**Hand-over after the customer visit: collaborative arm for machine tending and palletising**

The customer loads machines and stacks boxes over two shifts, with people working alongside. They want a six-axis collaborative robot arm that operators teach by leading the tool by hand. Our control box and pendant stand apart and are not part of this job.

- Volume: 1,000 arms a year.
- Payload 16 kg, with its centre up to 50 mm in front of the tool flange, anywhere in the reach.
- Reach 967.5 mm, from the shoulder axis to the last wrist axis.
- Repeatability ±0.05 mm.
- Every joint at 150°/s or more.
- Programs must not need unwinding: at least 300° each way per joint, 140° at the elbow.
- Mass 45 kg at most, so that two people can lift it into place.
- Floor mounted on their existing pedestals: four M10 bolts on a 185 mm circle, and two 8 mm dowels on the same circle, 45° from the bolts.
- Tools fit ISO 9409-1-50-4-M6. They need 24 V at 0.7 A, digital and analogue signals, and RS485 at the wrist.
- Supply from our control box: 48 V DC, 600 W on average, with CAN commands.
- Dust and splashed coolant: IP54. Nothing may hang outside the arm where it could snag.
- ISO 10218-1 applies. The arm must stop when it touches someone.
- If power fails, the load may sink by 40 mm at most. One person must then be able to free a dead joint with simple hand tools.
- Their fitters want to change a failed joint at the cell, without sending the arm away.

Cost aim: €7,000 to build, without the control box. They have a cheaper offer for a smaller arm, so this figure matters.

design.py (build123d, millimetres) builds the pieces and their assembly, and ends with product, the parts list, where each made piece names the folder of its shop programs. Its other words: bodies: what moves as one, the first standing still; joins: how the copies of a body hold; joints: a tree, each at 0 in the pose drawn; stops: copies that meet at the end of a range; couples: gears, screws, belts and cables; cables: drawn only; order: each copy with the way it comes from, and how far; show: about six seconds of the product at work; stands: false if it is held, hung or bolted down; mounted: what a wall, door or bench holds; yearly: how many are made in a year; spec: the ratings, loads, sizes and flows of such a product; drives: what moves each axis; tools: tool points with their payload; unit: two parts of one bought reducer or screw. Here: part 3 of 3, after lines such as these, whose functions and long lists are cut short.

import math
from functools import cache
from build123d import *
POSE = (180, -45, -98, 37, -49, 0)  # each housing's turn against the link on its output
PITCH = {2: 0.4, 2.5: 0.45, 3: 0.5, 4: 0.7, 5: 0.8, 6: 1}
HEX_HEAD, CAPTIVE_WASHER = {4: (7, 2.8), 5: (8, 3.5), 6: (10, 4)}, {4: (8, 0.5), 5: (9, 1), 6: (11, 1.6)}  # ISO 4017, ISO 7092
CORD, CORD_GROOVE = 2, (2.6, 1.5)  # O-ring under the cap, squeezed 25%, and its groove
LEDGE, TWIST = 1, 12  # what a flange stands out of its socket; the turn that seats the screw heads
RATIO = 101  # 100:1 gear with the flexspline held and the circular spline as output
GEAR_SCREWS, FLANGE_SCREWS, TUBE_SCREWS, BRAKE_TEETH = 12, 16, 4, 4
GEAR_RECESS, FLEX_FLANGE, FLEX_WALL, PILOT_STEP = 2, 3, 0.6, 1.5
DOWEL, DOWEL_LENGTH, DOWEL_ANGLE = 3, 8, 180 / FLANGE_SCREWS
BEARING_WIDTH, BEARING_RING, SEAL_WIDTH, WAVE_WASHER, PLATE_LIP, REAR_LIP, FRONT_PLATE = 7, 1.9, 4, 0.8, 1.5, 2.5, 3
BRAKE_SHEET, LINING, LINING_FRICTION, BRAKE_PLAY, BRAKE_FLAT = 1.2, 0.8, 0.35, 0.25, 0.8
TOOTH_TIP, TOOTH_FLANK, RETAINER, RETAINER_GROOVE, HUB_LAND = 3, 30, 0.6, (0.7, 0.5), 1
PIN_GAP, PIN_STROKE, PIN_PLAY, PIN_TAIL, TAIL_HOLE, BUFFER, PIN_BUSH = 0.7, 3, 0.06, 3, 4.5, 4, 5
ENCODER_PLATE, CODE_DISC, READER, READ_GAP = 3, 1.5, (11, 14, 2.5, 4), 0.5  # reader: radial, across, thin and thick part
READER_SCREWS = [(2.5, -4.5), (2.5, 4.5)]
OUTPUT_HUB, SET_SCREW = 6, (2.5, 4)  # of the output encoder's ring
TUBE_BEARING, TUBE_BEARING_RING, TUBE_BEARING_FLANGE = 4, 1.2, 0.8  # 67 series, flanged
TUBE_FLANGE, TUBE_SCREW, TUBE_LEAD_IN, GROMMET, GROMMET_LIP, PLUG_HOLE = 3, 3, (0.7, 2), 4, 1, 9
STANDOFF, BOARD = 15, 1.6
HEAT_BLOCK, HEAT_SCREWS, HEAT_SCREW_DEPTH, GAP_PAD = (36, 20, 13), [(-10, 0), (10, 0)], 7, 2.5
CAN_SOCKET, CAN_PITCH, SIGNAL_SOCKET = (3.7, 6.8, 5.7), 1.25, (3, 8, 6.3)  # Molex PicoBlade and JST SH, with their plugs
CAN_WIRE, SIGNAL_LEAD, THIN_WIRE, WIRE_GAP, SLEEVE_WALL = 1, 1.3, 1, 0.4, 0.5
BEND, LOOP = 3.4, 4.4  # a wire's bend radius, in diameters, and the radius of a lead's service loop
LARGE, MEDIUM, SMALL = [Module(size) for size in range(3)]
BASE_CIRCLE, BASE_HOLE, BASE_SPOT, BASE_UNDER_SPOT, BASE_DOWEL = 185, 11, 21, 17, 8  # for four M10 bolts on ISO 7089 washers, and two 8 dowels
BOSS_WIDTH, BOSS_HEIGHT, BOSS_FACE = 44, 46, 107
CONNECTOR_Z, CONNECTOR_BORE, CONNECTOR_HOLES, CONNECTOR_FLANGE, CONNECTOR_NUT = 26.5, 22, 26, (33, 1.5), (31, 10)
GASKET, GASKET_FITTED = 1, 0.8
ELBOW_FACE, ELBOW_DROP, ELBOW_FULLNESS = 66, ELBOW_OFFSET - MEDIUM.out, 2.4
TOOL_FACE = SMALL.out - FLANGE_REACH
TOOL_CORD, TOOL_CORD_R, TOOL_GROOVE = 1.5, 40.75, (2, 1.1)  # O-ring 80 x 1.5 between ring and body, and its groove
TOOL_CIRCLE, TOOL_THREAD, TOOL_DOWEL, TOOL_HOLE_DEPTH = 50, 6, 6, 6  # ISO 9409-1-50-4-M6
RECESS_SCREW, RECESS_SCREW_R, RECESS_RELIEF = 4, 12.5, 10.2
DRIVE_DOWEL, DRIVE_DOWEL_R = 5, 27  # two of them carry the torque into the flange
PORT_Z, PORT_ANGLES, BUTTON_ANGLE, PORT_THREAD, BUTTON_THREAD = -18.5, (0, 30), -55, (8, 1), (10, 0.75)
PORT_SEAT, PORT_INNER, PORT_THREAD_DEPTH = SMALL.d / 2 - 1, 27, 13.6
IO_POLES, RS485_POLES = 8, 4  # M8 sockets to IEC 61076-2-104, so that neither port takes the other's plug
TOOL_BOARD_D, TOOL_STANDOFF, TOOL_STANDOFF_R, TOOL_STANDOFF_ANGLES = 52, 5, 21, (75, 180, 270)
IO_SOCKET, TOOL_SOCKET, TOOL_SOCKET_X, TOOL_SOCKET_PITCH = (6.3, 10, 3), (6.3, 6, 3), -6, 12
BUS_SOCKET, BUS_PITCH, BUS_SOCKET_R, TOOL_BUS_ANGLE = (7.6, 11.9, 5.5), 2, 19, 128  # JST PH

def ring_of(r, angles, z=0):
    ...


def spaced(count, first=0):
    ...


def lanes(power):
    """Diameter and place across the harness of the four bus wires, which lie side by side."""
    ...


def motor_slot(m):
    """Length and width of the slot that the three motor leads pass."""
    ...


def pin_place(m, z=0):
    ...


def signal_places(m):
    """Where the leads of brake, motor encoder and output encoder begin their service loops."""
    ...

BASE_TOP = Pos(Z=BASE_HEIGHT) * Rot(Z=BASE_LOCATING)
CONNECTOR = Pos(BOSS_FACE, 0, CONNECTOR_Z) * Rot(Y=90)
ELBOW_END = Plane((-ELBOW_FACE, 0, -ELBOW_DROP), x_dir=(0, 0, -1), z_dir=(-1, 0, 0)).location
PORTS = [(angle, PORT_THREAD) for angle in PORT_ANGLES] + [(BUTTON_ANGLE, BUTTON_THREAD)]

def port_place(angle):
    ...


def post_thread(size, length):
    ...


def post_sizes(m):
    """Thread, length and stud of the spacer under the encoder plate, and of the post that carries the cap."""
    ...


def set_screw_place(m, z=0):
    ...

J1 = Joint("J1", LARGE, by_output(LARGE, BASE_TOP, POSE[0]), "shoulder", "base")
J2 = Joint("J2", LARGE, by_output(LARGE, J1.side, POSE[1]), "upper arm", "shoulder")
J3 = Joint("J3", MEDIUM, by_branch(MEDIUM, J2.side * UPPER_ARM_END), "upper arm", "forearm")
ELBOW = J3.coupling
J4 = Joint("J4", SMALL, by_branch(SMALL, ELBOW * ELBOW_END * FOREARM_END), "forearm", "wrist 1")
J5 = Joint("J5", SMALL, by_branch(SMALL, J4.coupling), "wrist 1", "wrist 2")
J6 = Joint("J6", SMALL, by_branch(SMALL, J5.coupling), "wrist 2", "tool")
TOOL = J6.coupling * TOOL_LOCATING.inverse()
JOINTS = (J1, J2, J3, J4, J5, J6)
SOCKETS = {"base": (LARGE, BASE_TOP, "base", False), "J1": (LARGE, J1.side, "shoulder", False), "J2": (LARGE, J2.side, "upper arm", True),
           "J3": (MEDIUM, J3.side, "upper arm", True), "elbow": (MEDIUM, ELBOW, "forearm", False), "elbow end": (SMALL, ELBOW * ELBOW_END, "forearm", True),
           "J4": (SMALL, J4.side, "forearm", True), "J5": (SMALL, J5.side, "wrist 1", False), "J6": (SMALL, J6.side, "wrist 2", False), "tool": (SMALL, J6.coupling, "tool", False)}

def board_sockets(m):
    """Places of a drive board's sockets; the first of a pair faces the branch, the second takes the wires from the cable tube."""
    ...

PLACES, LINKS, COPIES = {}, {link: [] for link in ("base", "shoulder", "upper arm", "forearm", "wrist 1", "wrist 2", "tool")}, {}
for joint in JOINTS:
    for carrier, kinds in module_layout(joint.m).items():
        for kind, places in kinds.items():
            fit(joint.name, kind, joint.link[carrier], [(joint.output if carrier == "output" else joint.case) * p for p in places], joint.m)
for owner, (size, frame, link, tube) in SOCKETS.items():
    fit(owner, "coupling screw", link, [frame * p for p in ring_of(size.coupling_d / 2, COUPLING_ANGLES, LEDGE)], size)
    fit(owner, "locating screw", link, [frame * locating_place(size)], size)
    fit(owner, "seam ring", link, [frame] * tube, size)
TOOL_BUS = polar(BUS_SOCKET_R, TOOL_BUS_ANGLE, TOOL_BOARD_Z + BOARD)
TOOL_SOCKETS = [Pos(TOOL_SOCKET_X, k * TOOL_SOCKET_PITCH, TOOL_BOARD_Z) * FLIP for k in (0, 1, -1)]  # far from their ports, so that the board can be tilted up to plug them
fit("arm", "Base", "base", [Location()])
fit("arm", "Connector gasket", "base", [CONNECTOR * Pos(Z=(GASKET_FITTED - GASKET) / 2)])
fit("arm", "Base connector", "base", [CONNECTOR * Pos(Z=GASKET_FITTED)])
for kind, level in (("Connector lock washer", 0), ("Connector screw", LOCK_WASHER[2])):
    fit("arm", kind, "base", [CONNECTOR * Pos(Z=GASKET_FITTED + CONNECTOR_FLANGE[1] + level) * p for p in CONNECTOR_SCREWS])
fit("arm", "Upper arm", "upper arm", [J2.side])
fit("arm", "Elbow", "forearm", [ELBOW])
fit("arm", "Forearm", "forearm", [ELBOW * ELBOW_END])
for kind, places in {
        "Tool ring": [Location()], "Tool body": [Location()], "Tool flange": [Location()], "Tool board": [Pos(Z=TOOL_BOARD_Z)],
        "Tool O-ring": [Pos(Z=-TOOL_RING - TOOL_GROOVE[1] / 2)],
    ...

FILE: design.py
# ================================================================ product
UP, DOWN, OUT, IN = (0, 0, 1), (0, 0, -1), (1, 0, 0), (-1, 0, 0)
ORANGE, BLACK, ANODISED, GUNMETAL = "#f79a3c paint", "#2c2c2e paint", "#28282a anodised", "#403c3b anodised"


def spot(frame, point=(0, 0, 0)):
    return [round(v, 3) for v in (frame * Pos(*point)).position]


def way(frame, direction=UP):
    return [round(v, 6) for v in (frame * Pos(*direction)).position - frame.position]


def made(name, material, finish):
    return {name: {"folder": name.lower().replace(" ", "_"), "material": material, "finish": finish}}


def bought(name, finish, material, grams, **more):
    return {"bought": name, "finish": finish, "material": material, "grams": round(grams, 1), **more}


def thread(male, size, start, end, pitch=None):
    return {"male": male, "d": size, "pitch": pitch or PITCH[size], "from": list(start), "to": list(end)}


def screw(standard, size, length):
    return {"bought": f"{standard} M{size}x{length}", "finish": "blackened steel"}


def hex_post(size, length, stud):
    threads = [thread(True, size, (0, 0, 0), (0, 0, -stud)), thread(False, size, (0, 0, length), (0, 0, length - post_thread(size, length)))]
    return bought(f"hexagon spacer M{size} x {length}, male-female", "nickel", "brass", 0.07 * size * length, threads=threads)


def grommet(m, power):
    return bought(f"slit strain relief grommet for a {m.tube_bore} bore, for two wires of {power} and two of {CAN_WIRE}, NBR", "grey rubber", "rubber NBR", m.tube_bore**2 / 200)

def module_pieces(m):
    gear = f"strain wave reducer size {m.gear_size}, 100:1, hat type, with crossed roller bearing and seal"
    motor = f"frameless brushless motor {m.stator_d} x {m.stack}, 48 V, {m.motor_torque} N m at {m.amps} A"
    bearing = f"BEARING {6800 + m.journal // 5}" if m is SMALL else f"ball bearing {6800 + m.journal // 5}-2RS, {m.journal} x {m.bearing_d} x {BEARING_WIDTH}"
    tube_bearing = f"flanged ball bearing F{6700 + {20: 4, 17: 3, 12: 1}[m.tube_d]}-ZZ, {m.tube_d} x {m.tube_bearing_d} x {TUBE_BEARING}"
    solenoid = f"push solenoid {m.solenoid_d} x {m.solenoid_length}, 12 V 2 W, with return spring and hardened brake pin"
    coupling_thread = thread(True, m.coupling_screw, (0, 0, 0), (0, 0, CAPTIVE_WASHER[m.coupling_screw][1] - m.coupling_length))
    spline_threads = [thread(False, m.gear_screw, spot(p), spot(p, (0, 0, 2.4 * m.gear_screw))) for p in ring_of(m.spline_circle / 2, spaced(FLANGE_SCREWS), 0.5)]
    pieces = {}
    for kind, material, finish in [
            ("housing", "aluminium A356", ORANGE), ("cap", "PC-ABS", "#333335 plastic"), ("front ring", "aluminium 6061-T6", ANODISED),
            ("output flange", "aluminium 7075-T6", ANODISED), ("sliding ring", "acetal (POM)", "black plastic"), ("band", "rubber NBR", "black rubber"),
            ("seam ring", "rubber NBR", "black rubber"), ("front plate", "aluminium 6061-T6", "aluminium"), ("rear plate", "aluminium 6061-T6", "aluminium"),
            ("motor shaft", "alloy steel 42CrMo4", "steel"), ("cable tube", "steel C45", "steel"), ("brake hub", "alloy steel 42CrMo4", "steel"),
            ("brake clamp ring", "spring steel", "steel"), ("brake star", "spring steel", "steel"), ("encoder plate", "aluminium 5052-H32", "aluminium"),
            ("drive board", "FR4", "green plastic")]:
        pieces |= made(f"{m.name} {kind}", material, finish)
    pieces[f"{m.name} sliding ring"]["flexible"] = True
    return pieces | {f"{m.name} {kind}": entry for kind, entry in {
        "output bearing outer ring": bought(gear, "steel", "steel", 0.33 * m.gear_grams),
        "output bearing inner ring": bought(gear, "steel", "steel", 0.30 * m.gear_grams, threads=spline_threads),
        "flexspline": bought(gear, "steel", "steel", 0.07 * m.gear_grams),
        "circular spline": bought(gear, "blackened steel", "steel", 0.18 * m.gear_grams),
        "wave generator": bought(gear, "steel", "steel", 0.12 * m.gear_grams),
        "stator": bought(motor, "copper", "steel", m.stator_grams),
        "rotor": bought(motor, "nickel", "steel", m.rotor_grams),
        "bearing outer ring": bought(bearing, "steel", "steel", 0.55 * m.journal),
        "bearing inner ring": bought(bearing, "steel", "steel", 0.3 * m.journal),
        "wave washer": bought(f"wave washer {m.bearing_d} for bearing preload, {m.washer_strip} thick, {m.washer_waves} waves, free height {m.washer_free}, {m.preload} N at {WAVE_WASHER}, drawn flat", "steel", "spring steel", 1.5),
        "shaft seal": bought(f"shaft seal G {m.journal} x {m.seal_d} x {SEAL_WIDTH}, NBR", "black rubber", "rubber NBR", 2),
        "tube seal": bought(f"shaft seal G {m.tube_d} x {m.tube_seal_d} x {m.tube_seal}, NBR", "black rubber", "rubber NBR", m.tube_d / 12),
        "cap O-ring": bought(f"O-ring {round(2 * m.cord_r - CORD)} x {CORD}, NBR 50", "black rubber", "rubber NBR", m.cord_r / 42),
        "grommet": grommet(m, m.tube_wire),
        "lead sleeve": bought(f"silicone sleeving {round(0.62 * motor_slot(m)[0])}, flattened, as a grommet for the motor leads", "white rubber", "silicone", 0.7),
        "tube bearing outer ring": bought(tube_bearing, "steel", "steel", 0.14 * m.tube_bearing_d),
        "tube bearing inner ring": bought(tube_bearing, "steel", "steel", 0.12 * m.tube_d),
        "brake lining": bought(f"friction washer {m.lining_bore:g} x {m.brake_d} x {LINING}, dry, friction {LINING_FRICTION}", "brown plastic", "phenolic laminate", m.brake_d / 50),
        "brake spring": bought(f"wave spring for a {m.brake_sleeve} shaft, free height {m.spring_free}, {m.spring_force} N at {m.spring_fitted}, for a slip torque of {m.slip:.1f} N m", "steel", "spring steel", m.spring_force / 60),
        "brake retaining ring": bought(f"spiral retaining ring for a {m.brake_sleeve} shaft, {RETAINER} thick", "blackened steel", "spring steel", m.brake_sleeve / 20, flexible=True),
        "brake buffer": bought(f"rubber-metal bush {m.pin_foot} x {m.buffer_d} x {BUFFER}, hardened outer sleeve", "blackened steel", "steel", m.buffer_d**2 / 100),
        "pin bush": bought(f"wrapped plain bush {m.pin_foot} x {m.pin_bush_d} x {PIN_BUSH}, PTFE lined", "bronze", "phosphor bronze", m.pin_bush_d**2 / 65),
        "solenoid": bought(solenoid, "zinc steel", "steel", 1.2 * m.solenoid_d, threads=[thread(True, m.solenoid_thread, (0, 0, 0), (0, 0, -ENCODER_PLATE - 1), m.solenoid_pitch)]),
        "brake pin": bought(solenoid, "steel", "steel", 0.28 * m.pin_d**2),
        "motor encoder disc": bought(f"magnetic encoder ring {m.disc_d}, incremental, 131072 counts", "dark grey plastic", "steel", 0.25 * m.disc_d),
        "output encoder disc": bought(f"magnetic encoder ring {m.disc_d} on a hub, absolute, 20 bit", "dark grey plastic", "steel", 0.6 * m.disc_d,
                                      threads=[thread(False, SET_SCREW[0], spot(set_screw_place(m)), spot(set_screw_place(m), (0, 0, -SET_SCREW[1])))]),
        "spacer": hex_post(*post_sizes(m)["spacer"]),
        "cap post": hex_post(*post_sizes(m)["cap post"]),
        "power terminal": bought(f"screw terminal, 2 poles, pitch {m.terminal_pitch}, side entry, {m.terminal_mm2} mm2, {m.terminal_amps} A", "green plastic", "PA6", m.terminal_amps / 5),
        "motor socket": bought(f"keyed side-entry power socket with plug, 3 poles, pitch {m.motor_pitch}, {m.socket_amps} A peak", "white plastic", "PA6", m.socket_amps / 7),
        "cap washer": {"bought": f"NYLON M{m.post_screw}", "finish": "black plastic"},
        "cap screw": screw("ISO7380", m.post_screw, 8),
        "gear screw": screw("ISO4762", m.gear_screw, m.gear_screw_length),
        "flange screw": screw("ISO4762", m.gear_screw, m.flange_screw_length),
        "coupling screw": bought(f"hexagon screw M{m.coupling_screw} x {m.coupling_length} with captive washer, 8.8", "blackened steel", "steel", m.coupling_screw**3 / 30, threads=[coupling_thread]),
        "locating screw": screw("ISO7380", m.locating_screw, m.locating_length)}.items()}


PIECES = {
    **made("Base", "aluminium A356", BLACK), **made("Upper arm", "aluminium A356", ORANGE), **made("Elbow", "aluminium A356", ORANGE), **made("Forearm", "aluminium A356", ORANGE),
    **module_pieces(LARGE), **module_pieces(MEDIUM), **module_pieces(SMALL),
    **made("Tool ring", "aluminium 6061-T6", GUNMETAL), **made("Tool body", "aluminium 6061-T6", GUNMETAL),
    **made("Tool flange", "aluminium 7075-T6", GUNMETAL), **made("Tool board", "FR4", "green plastic"), **made("Heat block", "aluminium 6061-T6", "aluminium"),
    "Base connector": bought("round flange receptacle with cap, IP65, 50 A power contacts and 2 signal contacts", "nickel", "brass", 70),
    "Connector gasket": bought(f"flat gasket {CONNECTOR_FLANGE[0]} x {CONNECTOR_FLANGE[0]} x {GASKET} for the receptacle, NBR", "black rubber", "rubber NBR", 1),
    "Connector lock washer": bought("spring lock washer DIN 7980 M3, free height 2, drawn flat", "blackened steel", "spring steel", 0.1),
    "Connector screw": screw("ISO7380", 3, 8),
    "Flange dowel": {"bought": f"ISO2338 {DOWEL}x{DOWEL_LENGTH}"},
    "Drive dowel": {"bought": f"ISO2338 {DRIVE_DOWEL}x{DOWEL_LENGTH}"},
    "Tube screw": screw("ISO10642", TUBE_SCREW, 8),
    "Motor encoder reader": bought("magnetic encoder read head, incremental, 3.3 V", "black plastic", "aluminium", 2, threads=[thread(False, 2, (*p, 0), (*p, READER[3])) for p in READER_SCREWS]),
    "Output encoder reader": bought("magnetic encoder read head, absolute, SPI, 3.3 V", "black plastic", "aluminium", 2),
    "Plate grommet": bought(f"slit cable grommet for a {PLUG_HOLE} hole, NBR", "grey rubber", "rubber NBR", 0.3),
    "Tool grommet": grommet(SMALL, CAN_WIRE),
    "Reader screw": screw("ISO4762", 2, 10),
    "Encoder set screw": screw("ISO4026", *SET_SCREW),
    "Heat block screw": screw("ISO7380", 3, 8),
    "Gap pad": bought(f"thermal gap pad {HEAT_BLOCK[0]} x {HEAT_BLOCK[1]} x {GAP_PAD}, 3 W/mK, insulating, self-adhesive", "blue rubber", "silicone", 5),
    "Board standoff": hex_post(3, STANDOFF, 6),
    "Board screw": screw("ISO7380", 3, 6),
    "CAN socket": bought("Molex PicoBlade socket with keyed plug, 4 poles, 125 V 1 A", "white plastic", "PA6", 0.3),
    "Brake socket": bought("JST SH socket with keyed plug, 2 poles", "white plastic", "PA6", 0.2),
    "Signal socket": bought("JST SH socket with keyed plug, 6 poles", "white plastic", "PA6", 0.5),
    "Tool ring screw": screw("ISO4762", 3, 8),
    "Tool O-ring": {"bought": f"ORING {2 * TOOL_CORD_R - TOOL_CORD:g}x{TOOL_CORD}"},
    "Tool flange screw": bought(f"countersunk screw with cross recess, ISO 7046, M{RECESS_SCREW} x 12", "blackened steel", "steel", 1.3,
                                threads=[thread(True, RECESS_SCREW, (0, 0, -2.5), (0, 0, -12))]),
    "Tool standoff": hex_post(3, TOOL_STANDOFF, 6),
    "Tool board screw": screw("ISO7380", 3, 5),
    **{name: bought(f"M8 panel socket, {poles} poles, 30 V {amps} A, IP67", "dark grey metal", "brass", 6, threads=[thread(True, PORT_THREAD[0], (0, 0, 0), (0, 0, -11), PORT_THREAD[1])])
       for name, poles, amps in (("Tool port", IO_POLES, 1.5), ("Tool RS485 port", RS485_POLES, 3))},
    "Guiding button": bought("push button 10 mm, momentary, 24 V, IP65", "stainless steel", "stainless steel 304", 6, threads=[thread(True, BUTTON_THREAD[0], (0, 0, 0), (0, 0, -11), BUTTON_THREAD[1])]),
    "Tool bus socket": bought("JST PH side-entry socket with keyed plug, 4 poles, 2 A", "white plastic", "PA6", 1),
    "Tool IO socket": bought("JST SH side-entry socket with keyed plug, 8 poles", "white plastic", "PA6", 0.5),
    "Tool button socket": bought("JST SH side-entry socket with keyed plug, 2 poles", "white plastic", "PA6", 0.2),
    "Tool board socket": bought("JST SH side-entry socket with keyed plug, 4 poles", "white plastic", "PA6", 0.3)}


def one(owner, kind):
    return COPIES[owner, kind][0]


# Every screw, spacer and post that touches no moulding is set with medium thread locker.
# The cap screws go in dry, so that nothing cracks the PC-ABS.
# Bands and seam rings hold by their own stretch, and the band carries the sliding ring
def module_joins(j):
    pairs = [("stator", "housing", "glue"), ("rotor", "motor shaft", "glue"), ("wave generator", "motor shaft", "press"), ("brake hub", "motor shaft", "press"),
             ("bearing inner ring", "motor shaft", "press"), ("shaft seal", "front plate", "press"), ("tube seal", "motor shaft", "press"),
             ("tube bearing outer ring", "encoder plate", "press"), ("pin bush", "rear plate", "press"), ("brake buffer", "brake pin", "press"),
             ("lead sleeve", "rear plate", "press"), ("Plate grommet", "encoder plate", "press"), ("Gap pad", "Heat block", "glue"),
             ("motor encoder disc", "motor shaft", "glue"), ("Flange dowel", "circular spline", "press"),
             ("sliding ring", "band", "press"), ("band", "output flange", "press"), *[(kind, "drive board", "solder") for kind in board_sockets(j.m)]]
    grommets = [[copy, one(j.name, host), "press"] for copy, host in zip(COPIES[j.name, "grommet"], ("drive board", "cable tube"))]
    return grommets + [[copy, one(j.name, host), how] for kind, host, how in pairs for copy in COPIES.get((j.name, kind), [])]


JOINS = [join for j in JOINTS for join in module_joins(j)]
JOINS += [[one(owner, "seam ring"), f"{tube}-1", "press"] for owner, tube in (("J2", "Upper arm"), ("J3", "Upper arm"), ("elbow end", "Forearm"), ("J4", "Forearm"))]
JOINS += [[copy, "Tool board-1", "solder"] for kind in ("Tool IO socket", "Tool board socket", "Tool button socket", "Tool bus socket") for copy in COPIES["tool", kind]]
JOINS += [[copy, "Tool body-1", "press"] for copy in COPIES["tool", "Drive dowel"]]


# The brake is drawn released: the coil holds the pin down, and without current the solenoid's spring lifts the buffer between the star's teeth.
# The star then slips between its linings at 4.2, 1.8 and 0.6 N m, which is 425, 180 and 60 N m at the joint: over the rated load, under the gear's peak.
# At full speed the star carries 0.24, 0.24 and 0.06 J, which the buffer takes. With the cap off, a finger on the pin's tail frees a dead joint.
def module_joints(j):
    """The axis, the motor's shaft, and the brake's star and pin."""
    housing_moves = j in (J1, J2)
    on, moves = (j.link["output"], j.link["case"]) if housing_moves else (j.link["case"], j.link["output"])
    drawn = 0 if j is J1 else POSE[JOINTS.index(j)] * (1 if housing_moves else -1)
    limit = 161 if j is J3 else 360
    return [{"name": j.name, "type": "hinge", "on": on, "moves": moves, "at": spot(j.case, (0, 0, j.m.gear_face + j.m.gear_length / 2)), "axis": way(j.case), "range": [-limit - drawn, limit - drawn]},
            {"name": j.link["rotor"], "type": "hinge", "on": j.link["case"], "moves": j.link["rotor"], "at": spot(j.case, (0, 0, j.m.stack_bottom)), "axis": way(j.case)},
            {"name": j.link["star"], "type": "hinge", "on": j.link["rotor"], "moves": j.link["star"], "at": spot(j.case, (0, 0, j.m.star + BRAKE_SHEET / 2)),
             "axis": way(j.case), "holds_by": [one(j.name, "brake lining"), one(j.name, "brake star")]},
            {"name": j.link["pin"], "type": "slide", "on": j.link["case"], "moves": j.link["pin"], "at": spot(j.case * pin_place(j.m, j.m.encoder_top)),
             "axis": way(j.case), "range": [0, PIN_STROKE], "holds_by": [one(j.name, "solenoid"), one(j.name, "brake pin")]}]


# ---------------------------------------------------------------- order of assembly
def put(owner, kinds, frame=None, direction=UP, travel=40):
    copies = [copy for kind in kinds.split(", ") for copy in ([kind] if kind[0] == "@" else COPIES[owner, kind])]
    return {"put": copies, "from": way(frame, direction), "travel": travel} if frame else {"put": copies}


def module_steps(j):
    """The module is built on the bench, from the motor outward."""
    n, long = j.name, j.m.top + j.m.out + 20
    front = lambda kinds, travel=45: put(n, kinds, j.case, DOWN, travel)
    rear = lambda kinds, travel=90: put(n, kinds, j.case, UP, travel)
    bearing = lambda k, direction: {"put": [COPIES[n, f"bearing {ring} ring"][k] for ring in ("inner", "outer")], "from": way(j.case, direction), "travel": 70}
    nth = lambda kind, k, direction: {"put": [COPIES[n, kind][k]], "from": way(j.case, direction), "travel": 15}
    cooled = lambda *steps: [step(kinds, 15) for step, kinds in steps if j.m.heat_blocks]
    return {"group": n, "steps": [
        put(n, "housing"), front("stator", long), rear("rear plate"), rear("pin bush"), rear("spacer"), rear("lead sleeve"),
        {"group": f"{n} shaft", "steps": [put(n, "motor shaft"), front("tube seal", 15), rear("rotor"), bearing(0, DOWN), bearing(1, UP)]}, front(f"@{n} shaft", long),
        {"group": f"{n} front plate", "steps": [put(n, "front plate"), rear("shaft seal", 20), rear("wave washer", 20)]}, front(f"@{n} front plate", 70),
        # the circular spline takes its dowel while it lies flat on the press table, so that the crossed rollers take no force
        {"group": f"{n} gear", "steps": [put(n, "circular spline"), front("Flange dowel"), rear("flexspline, output bearing outer ring, output bearing inner ring", 60)]},
        front(f"@{n} gear", 60), front("front ring"), front("gear screw", 60),
        # the wave generator is pressed in from the flexspline's open end, with the shaft's rear end propped; the gear's screws are tightened
        # crosswise while it turns, so that gear and front plate centre themselves on it within their pilots' play
        front("wave generator", 60),
        # the brake is pressed on while the shaft's front end can still be propped, so that the bearings take no force
        {"group": f"{n} brake", "steps": [put(n, "brake hub"), nth("brake lining", 0, DOWN), front("brake star", 15), nth("brake lining", 1, DOWN), front("brake clamp ring", 15),
                                          front("brake spring", 15), {**put(n, "brake retaining ring"), "in_place": "wound"}]},
        rear(f"@{n} brake"), rear("motor encoder disc"),
        front("output flange"), front("flange screw"), front("cable tube", long), front("Tube screw"), nth("grommet", 1, DOWN),
        {"group": f"{n} encoders", "steps": [
            put(n, "encoder plate"), rear("tube bearing outer ring, tube bearing inner ring", 15), rear("solenoid, brake pin", 45), front("brake buffer", 25),
            front("Motor encoder reader", 15), rear("Output encoder reader", 15), rear("Reader screw", 15), rear("Plate grommet", 15), rear("Board standoff", 15),
            *cooled((rear, "Heat block"), (front, "Heat block screw"), (rear, "Gap pad"))]},
        # the tube's bearing centres the encoder plate before the posts clamp it
        rear(f"@{n} encoders"), rear("cap post"),
        {"group": f"{n} code ring", "steps": [put(n, "output encoder disc"), put(n, "Encoder set screw", j.output, OUT, 25)]}, rear(f"@{n} code ring"),
        {"group": f"{n} board", "steps": [put(n, "drive board"), rear("power terminal, CAN socket, motor socket", 15), front("Brake socket, Signal socket", 30)]},
        rear(f"@{n} board"), rear("Board screw", 30), nth("grommet", 0, UP), put(n, "coupling screw", j.side, UP, 25)]}


def couple(socket, kinds, socket_moves=False, owner="arm"):
    """The heads of the loose screws enter the keyholes, a twist seats them, and the radial screw locks the angle. An open-ended torque spanner
    then tightens them through the gap, which is 5 to 8 wide, to 9, 5 or 2.6 N m. Only then do the split ring and the rubber ring go on."""
    m, frame, _, tube = SOCKETS[socket]
    step = put(owner, kinds, frame, DOWN if socket_moves else UP, 30)
    step["turn"] = {"at": spot(frame), "axis": way(frame), "angle": TWIST if socket_moves else -TWIST}
    joint = next((j for j in JOINTS if math.dist(spot(j.coupling), spot(frame)) < 1), None)
    rings = [one(socket, "seam ring")] if tube else [one(joint.name, "sliding ring"), one(joint.name, "band")]
    return [step, put(socket, "locating screw", frame, OUT, 15), *[{"put": [ring], "in_place": "opened"} for ring in rings]]


def cap_steps(j):
    cap = {"group": f"{j.name} cap", "steps": [put(j.name, "cap"), put(j.name, "cap O-ring", j.case, DOWN, 45)]}
    return [cap, *[put(j.name, kind, j.case, UP, 70) for kind in (f"@{j.name} cap", "cap washer", "cap screw")]]


TOOL_STEPS = {"group": "tool end", "steps": [
    put("tool", "Tool body"), put("tool", "Drive dowel", TOOL, DOWN), put("tool", "Tool flange", TOOL, DOWN), put("tool", "Tool flange screw", TOOL, DOWN),
    *[{"put": COPIES["tool", kind], "from": way(TOOL * port_place(angle)), "travel": 20} for kind, (angle, _) in zip(("Tool port", "Tool RS485 port", "Guiding button"), PORTS)],
    put("tool", "Tool standoff", TOOL),
    {"group": "tool board", "steps": [put("tool", "Tool board"), put("tool", "Tool bus socket", TOOL, UP, 10), put("tool", "Tool IO socket, Tool board socket, Tool button socket", TOOL, DOWN, 10)]},
    put("tool", "@tool board", TOOL), put("tool", "Tool board screw", TOOL), put("tool", "Tool O-ring", TOOL),
    put("tool", "Tool ring", TOOL), put("tool", "Tool ring screw", TOOL), put("tool", "coupling screw", TOOL)]}

ORDER = [
    put("arm", "Base"), put("arm", "Connector gasket", CONNECTOR), put("arm", "Base connector", CONNECTOR),
    put("arm", "Connector lock washer", CONNECTOR), put("arm", "Connector screw", CONNECTOR), put("base", "coupling screw", BASE_TOP),
    module_steps(J1), *couple("base", "@J1"), module_steps(J2), *couple("J1", "@J2"), *couple("J2", "Upper arm"), module_steps(J3), *couple("J3", "@J3", True),
    {"group": "elbow", "steps": [put("arm", "Elbow"), put("elbow", "coupling screw", ELBOW), put("elbow end", "coupling screw", ELBOW * ELBOW_END)]},
    *couple("elbow", "@elbow", True), *couple("elbow end", "Forearm"),
    *[step for j in (J4, J5, J6) for step in (module_steps(j), *couple(j.name, f"@{j.name}", True))], TOOL_STEPS, *couple("tool", "@tool end", True),
    *[step for j in JOINTS for step in cap_steps(j)]]


# ---------------------------------------------------------------- cables
def harness(power):
    """Colour, diameter, lane and pole of each bus wire. The tool's thin lead takes its fused 48 V from the CAN socket."""
    supply = [("CAN socket", -1.5), ("CAN socket", -0.5)] if power == CAN_WIRE else [("power terminal", -0.5), ("power terminal", 0.5)]
    poles = supply + [("CAN socket", 0.5), ("CAN socket", 1.5)]
    return [(colour, d, y, pole) for colour, (d, y), pole in zip(("red", "black", "blue", "white"), lanes(power), poles)]


def on(link, frame, *stations):
    return [[link, spot(frame, point), way(frame, direction)] for point, direction in stations]


def backward(run):
    return [[link, point, [-v for v in direction]] for link, point, direction in reversed(run)]


def arch(start, end, bend):
    """Up from start, over, and down at end."""
    u = (Vector(*end) - Vector(*start)).normalized()
    top = Vector(0, 0, bend)
    return [(start, UP), (Vector(*start) + u * bend + top, u), (Vector(*end) - u * bend + top, u), (end, DOWN)]


def from_board(m, side, power, x, y, pole):
    """Out of a terminal or a CAN plug, until the wire runs down at x, y; on the tube's side it does so above the grommet."""
    kind, pitches = pole
    socket = board_sockets(m)[kind][side]
    if kind == "CAN socket":
        start = spot(socket, (0, pitches * CAN_PITCH, CAN_SOCKET[2]))
        return arch(start, (x, y, start[2]), BEND * CAN_WIRE)
    start, bend = spot(socket, (m.terminal[0] / 2, pitches * m.terminal_pitch, m.terminal_entry)), BEND * power
    top = m.board_top + GROMMET_LIP + 0.5 + bend if side else start[2]
    return [(start, OUT), ((x - bend, y, top), OUT), ((x, y, top - bend), DOWN)]


def branch_run(j, power, y, pole):
    """From the drive board over its edge, down beside the stator and out through the window of the branch."""
    m, bend = j.m, BEND * power
    return on(j.link["case"], j.case, *from_board(m, 0, power, m.harness_r, y, pole),
              ((m.harness_r, y, bend), DOWN), ((m.harness_r + bend, y, 0), OUT), ((m.side - m.pilot - 2, y, 0), OUT))


def tube_run(j, power, y, pole):
    """From the drive board through the cable tube, in which the wires have 3 of slack to twist, to the front of the output flange."""
    m = j.m
    return (on(j.link["case"], j.case, *from_board(m, 1, power, 0, y, pole), ((0, y, m.board_top - 12), DOWN))
            + on(j.link["output"], j.output, ((0, -y, m.flange_face + 8), DOWN), ((0, -y, m.flange_face - 2), DOWN)))


def bus_wires():
    bus = TOOL_BUS * Pos(-BUS_SOCKET[0] / 2, 0, BUS_SOCKET[2] / 2)
    sections = [
        (LARGE.tube_wire, lambda p, y, pole: on("base", Location(), ((BOSS_FACE + GASKET_FITTED - 15, y, CONNECTOR_Z), IN), ((20, y, CONNECTOR_Z), IN), ((0, y, CONNECTOR_Z + 20), UP)), (tube_run, J1)),
        (LARGE.tube_wire, lambda *w: branch_run(J1, *w), (tube_run, J2)),
        (MEDIUM.wire, lambda *w: branch_run(J2, *w), (branch_run, J3)),
        (MEDIUM.tube_wire, lambda p, y, pole: tube_run(J3, p, y, pole) + on("forearm", ELBOW, ((0, -y, 30 - ELBOW_DROP), DOWN), ((-30, -y, -ELBOW_DROP), IN)), (branch_run, J4)),
        (SMALL.tube_wire, lambda *w: tube_run(J4, *w), (branch_run, J5)),
        (SMALL.tube_wire, lambda *w: tube_run(J5, *w), (branch_run, J6))]
    wires = [(colour, d, first(power, y, pole) + backward(second(j, power, y, pole))) for power, first, (second, j) in sections for colour, d, y, pole in harness(power)]
    plug = lambda pole: on("tool", TOOL * bus * Pos(0, -pole[1] * BUS_PITCH), ((-8, 0, 0), OUT), ((0, 0, 0), OUT))  # pole 1, the 48 V, lies toward +y
    wires += [(colour, d, tube_run(J6, CAN_WIRE, y, pole) + plug(pole)) for colour, d, y, pole in harness(CAN_WIRE)]
    return wires


PAIR = (("red", -0.8), ("black", 0.8))


def service_loop(m, x, sense, low, high, y=0):
    """One turn over the encoder plate, then up into a socket: the slack that lets the board be lifted and unplugged."""
    z, r = [m.encoder_top + low + (high - low) * k / 4 for k in range(5)], LOOP + max(2 * y, 0)
    turn = [((x + sense * r * s, y - r + r * c, z[k]), (sense * c, -s, 0)) for k, (s, c) in enumerate(((0, 1), (1, 0), (0, -1), (-1, 0), (0, 1)))]
    return turn + [((x + sense * LOOP, y, z[4] + LOOP), UP), ((x + sense * LOOP, y, m.board - SIGNAL_SOCKET[2]), UP)]


def motor_lead(m, y):
    """Up from the winding, outward clear of the brake, past the board's edge and back into the plug on top of the board."""
    entry = m.board_top + m.motor_socket[2] / 2
    return [((m.motor_lead_r, y, m.stack_top + m.winding), UP), ((m.motor_lead_r, y, m.plate_top + PILOT_STEP), UP),
            ((m.riser_r, y, entry - BEND * m.motor_wire), UP), ((m.plug_r, y, entry), IN)]


def module_leads(j):
    m, link = j.m, j.link["case"]
    brake, motor_encoder, output_encoder = [j.case * p for p in signal_places(m)]
    leads = [(colour, m.motor_wire, on(link, j.case * Rot(Z=m.lead_angle), *motor_lead(m, y)))
             for colour, y in (("yellow", -m.motor_pitch), ("green", 0), ("brown", m.motor_pitch))]
    leads += [(colour, THIN_WIRE, on(link, brake, ((-6, y, m.encoder_top + 1.5), OUT), *service_loop(m, 0, 1, 1.5, 3.3, y))) for colour, y in PAIR]
    rise = [((6, 0, m.encoder_plate - 2), IN), ((LOOP, 0, m.encoder_plate - 2), IN), ((0, 0, m.encoder_plate - 2 + LOOP), UP)]
    return leads + [("grey", SIGNAL_LEAD, on(link, output_encoder, ((-6, 0, m.encoder_top + 1.5), OUT), *service_loop(m, 0, 1, 1.5, 3.3))),
                    ("grey", SIGNAL_LEAD, on(link, motor_encoder, *rise, *service_loop(m, -LOOP, -1, 2 * LOOP - 2 - ENCODER_PLATE, 2)))]


def tool_lead(k, y=0):
    """From a port or the button, across under the tool board to its socket."""
    return (on("tool", TOOL * Rot(Z=PORTS[k][0]), ((PORT_SEAT - 11, y, PORT_Z), IN))
            + on("tool", TOOL * TOOL_SOCKETS[k], ((TOOL_SOCKET[0] / 2, -y, TOOL_SOCKET[2] / 2), IN)))


TOOL_LEADS = [("grey", 2, tool_lead(k)) for k in (0, 1)] + [(colour, THIN_WIRE, tool_lead(2, y)) for colour, y in PAIR]


def tool_down(swing, shoulder, elbow, roll, seconds):
    return {"move": {"J1": swing, "J2": shoulder, "J3": elbow, "J4": shoulder + elbow, "J5": 90 + POSE[4], "J6": roll}, "seconds": seconds}


product = {
    "name": "Six-axis collaborative robot arm, 16 kg payload",
    "yearly": 1000,
    "pieces": PIECES,
    "bodies": LINKS,
    "joins": JOINS,
    "joints": [joint for j in JOINTS for joint in module_joints(j)],
    "stops": [{"joint": j.link["pin"], "at": at, "between": [one(j.name, "brake pin"), one(j.name, "solenoid")]} for j in JOINTS for at in (0, PIN_STROKE)],
    "couples": [{"follows": j.link["rotor"], "drive": j.name, "ratio": -RATIO if j in (J1, J2) else RATIO, "unit": True,
                 "between": [one(j.name, "wave generator"), one(j.name, "circular spline")]} for j in JOINTS],
    "drives": [{"joint": j.name, "by": [one(j.name, "stator"), one(j.name, "rotor")], "rated": j.m.rated, "peak": j.m.peak, "speed": j.m.speed, "brake": True} for j in JOINTS],
    "tools": [{"on": "Tool flange-1", "at": spot(TOOL, (0, 0, TOOL_FACE)), "payload_kg": 16}],
    # Rails
    #   48 V, 12.5 A mean and 42 A for a second, from the control box, which holds a 25 A fuse and the braking resistor; red and black FEP wires,
    #         terminal to terminal: 2.5 mm2 to J1, J2 and J3; behind a 15 A fuse on J3's board, 0.75 mm2 through the wrist;
    #         behind a 1 A fuse on J6's board, 0.14 mm2 from its CAN socket to the tool board. Each drive board has a suppressor diode.
    #   12 V, 0.5 A, from each drive board's step-down converter, which a voltage supervisor locks out below 42 V: gate drivers and brake solenoid
    #   3.3 V, 0.15 A, from the 48 V by a converter on every board: microcontroller, transceivers, current amplifiers and encoders
    #   0, 12 or 24 V, 0.8 A, from the tool board's current-limited converter: the two tool ports
    # Each motor: three-phase bridge of its drive board, by the yellow, green and brown leads, whose plug is fitted after they are threaded.
    #   Large, medium and small motors take 25, 17 and 5 A at rated torque, and 39, 27 and 9 A at the gear's peak. A thermistor at each bridge lowers its limit.
    # Each brake: low-side switch with a free-wheel diode, by a red and a black wire to its two-pole socket. Each encoder: grey flat lead to its signal socket.
    # Commands: CAN on the blue and white wires. Guiding button: a red and a black wire to the tool board.
    # I/O port (eight poles: four digital lines in or out, two analogue inputs) and RS485 port (four poles): a grey lead each to the tool board.
    # The stop button and its two contactors are in the control box. The drives first brake the arm; after 0.5 s at most the contactors cut the 48 V,
    #   and their break contacts put 3.3 ohms across the arm. Even a motor at full speed then holds the bus under 40 V, so the lock-out takes
    #   the 12 V from gate drivers and solenoids whatever the software does, and the springs throw the brake pins in.
    # The output encoders read one turn. Each board stores its joint's count of turns as the bus falls, and the brake keeps the joint there.
    "cables": [{"d": d, "finish": f"{colour} plastic", "through": run} for colour, d, run in bus_wires() + [lead for j in JOINTS for lead in module_leads(j)] + TOOL_LEADS],
    "order": ORDER,
    "show": [tool_down(-40, 62, 2, 0, 1.3), tool_down(-40, 85, 10, 0, 0.6), tool_down(-40, 62, 2, 0, 0.6), tool_down(110, 65, -20, 360, 1.7),
             tool_down(110, 90, -20, 360, 0.6), {"move": {j.name: 0 for j in JOINTS}, "seconds": 1.8}],
    "stands": False,
    "mounted": ["Base-1"],
    "spec": {"grams": 38000, "volts": 48, "watts": 600, "ip": 54, "mates": [["Base-1", f"PCD {BASE_CIRCLE}"], ["Tool flange-1", f"PCD {TOOL_CIRCLE}"]]},
}
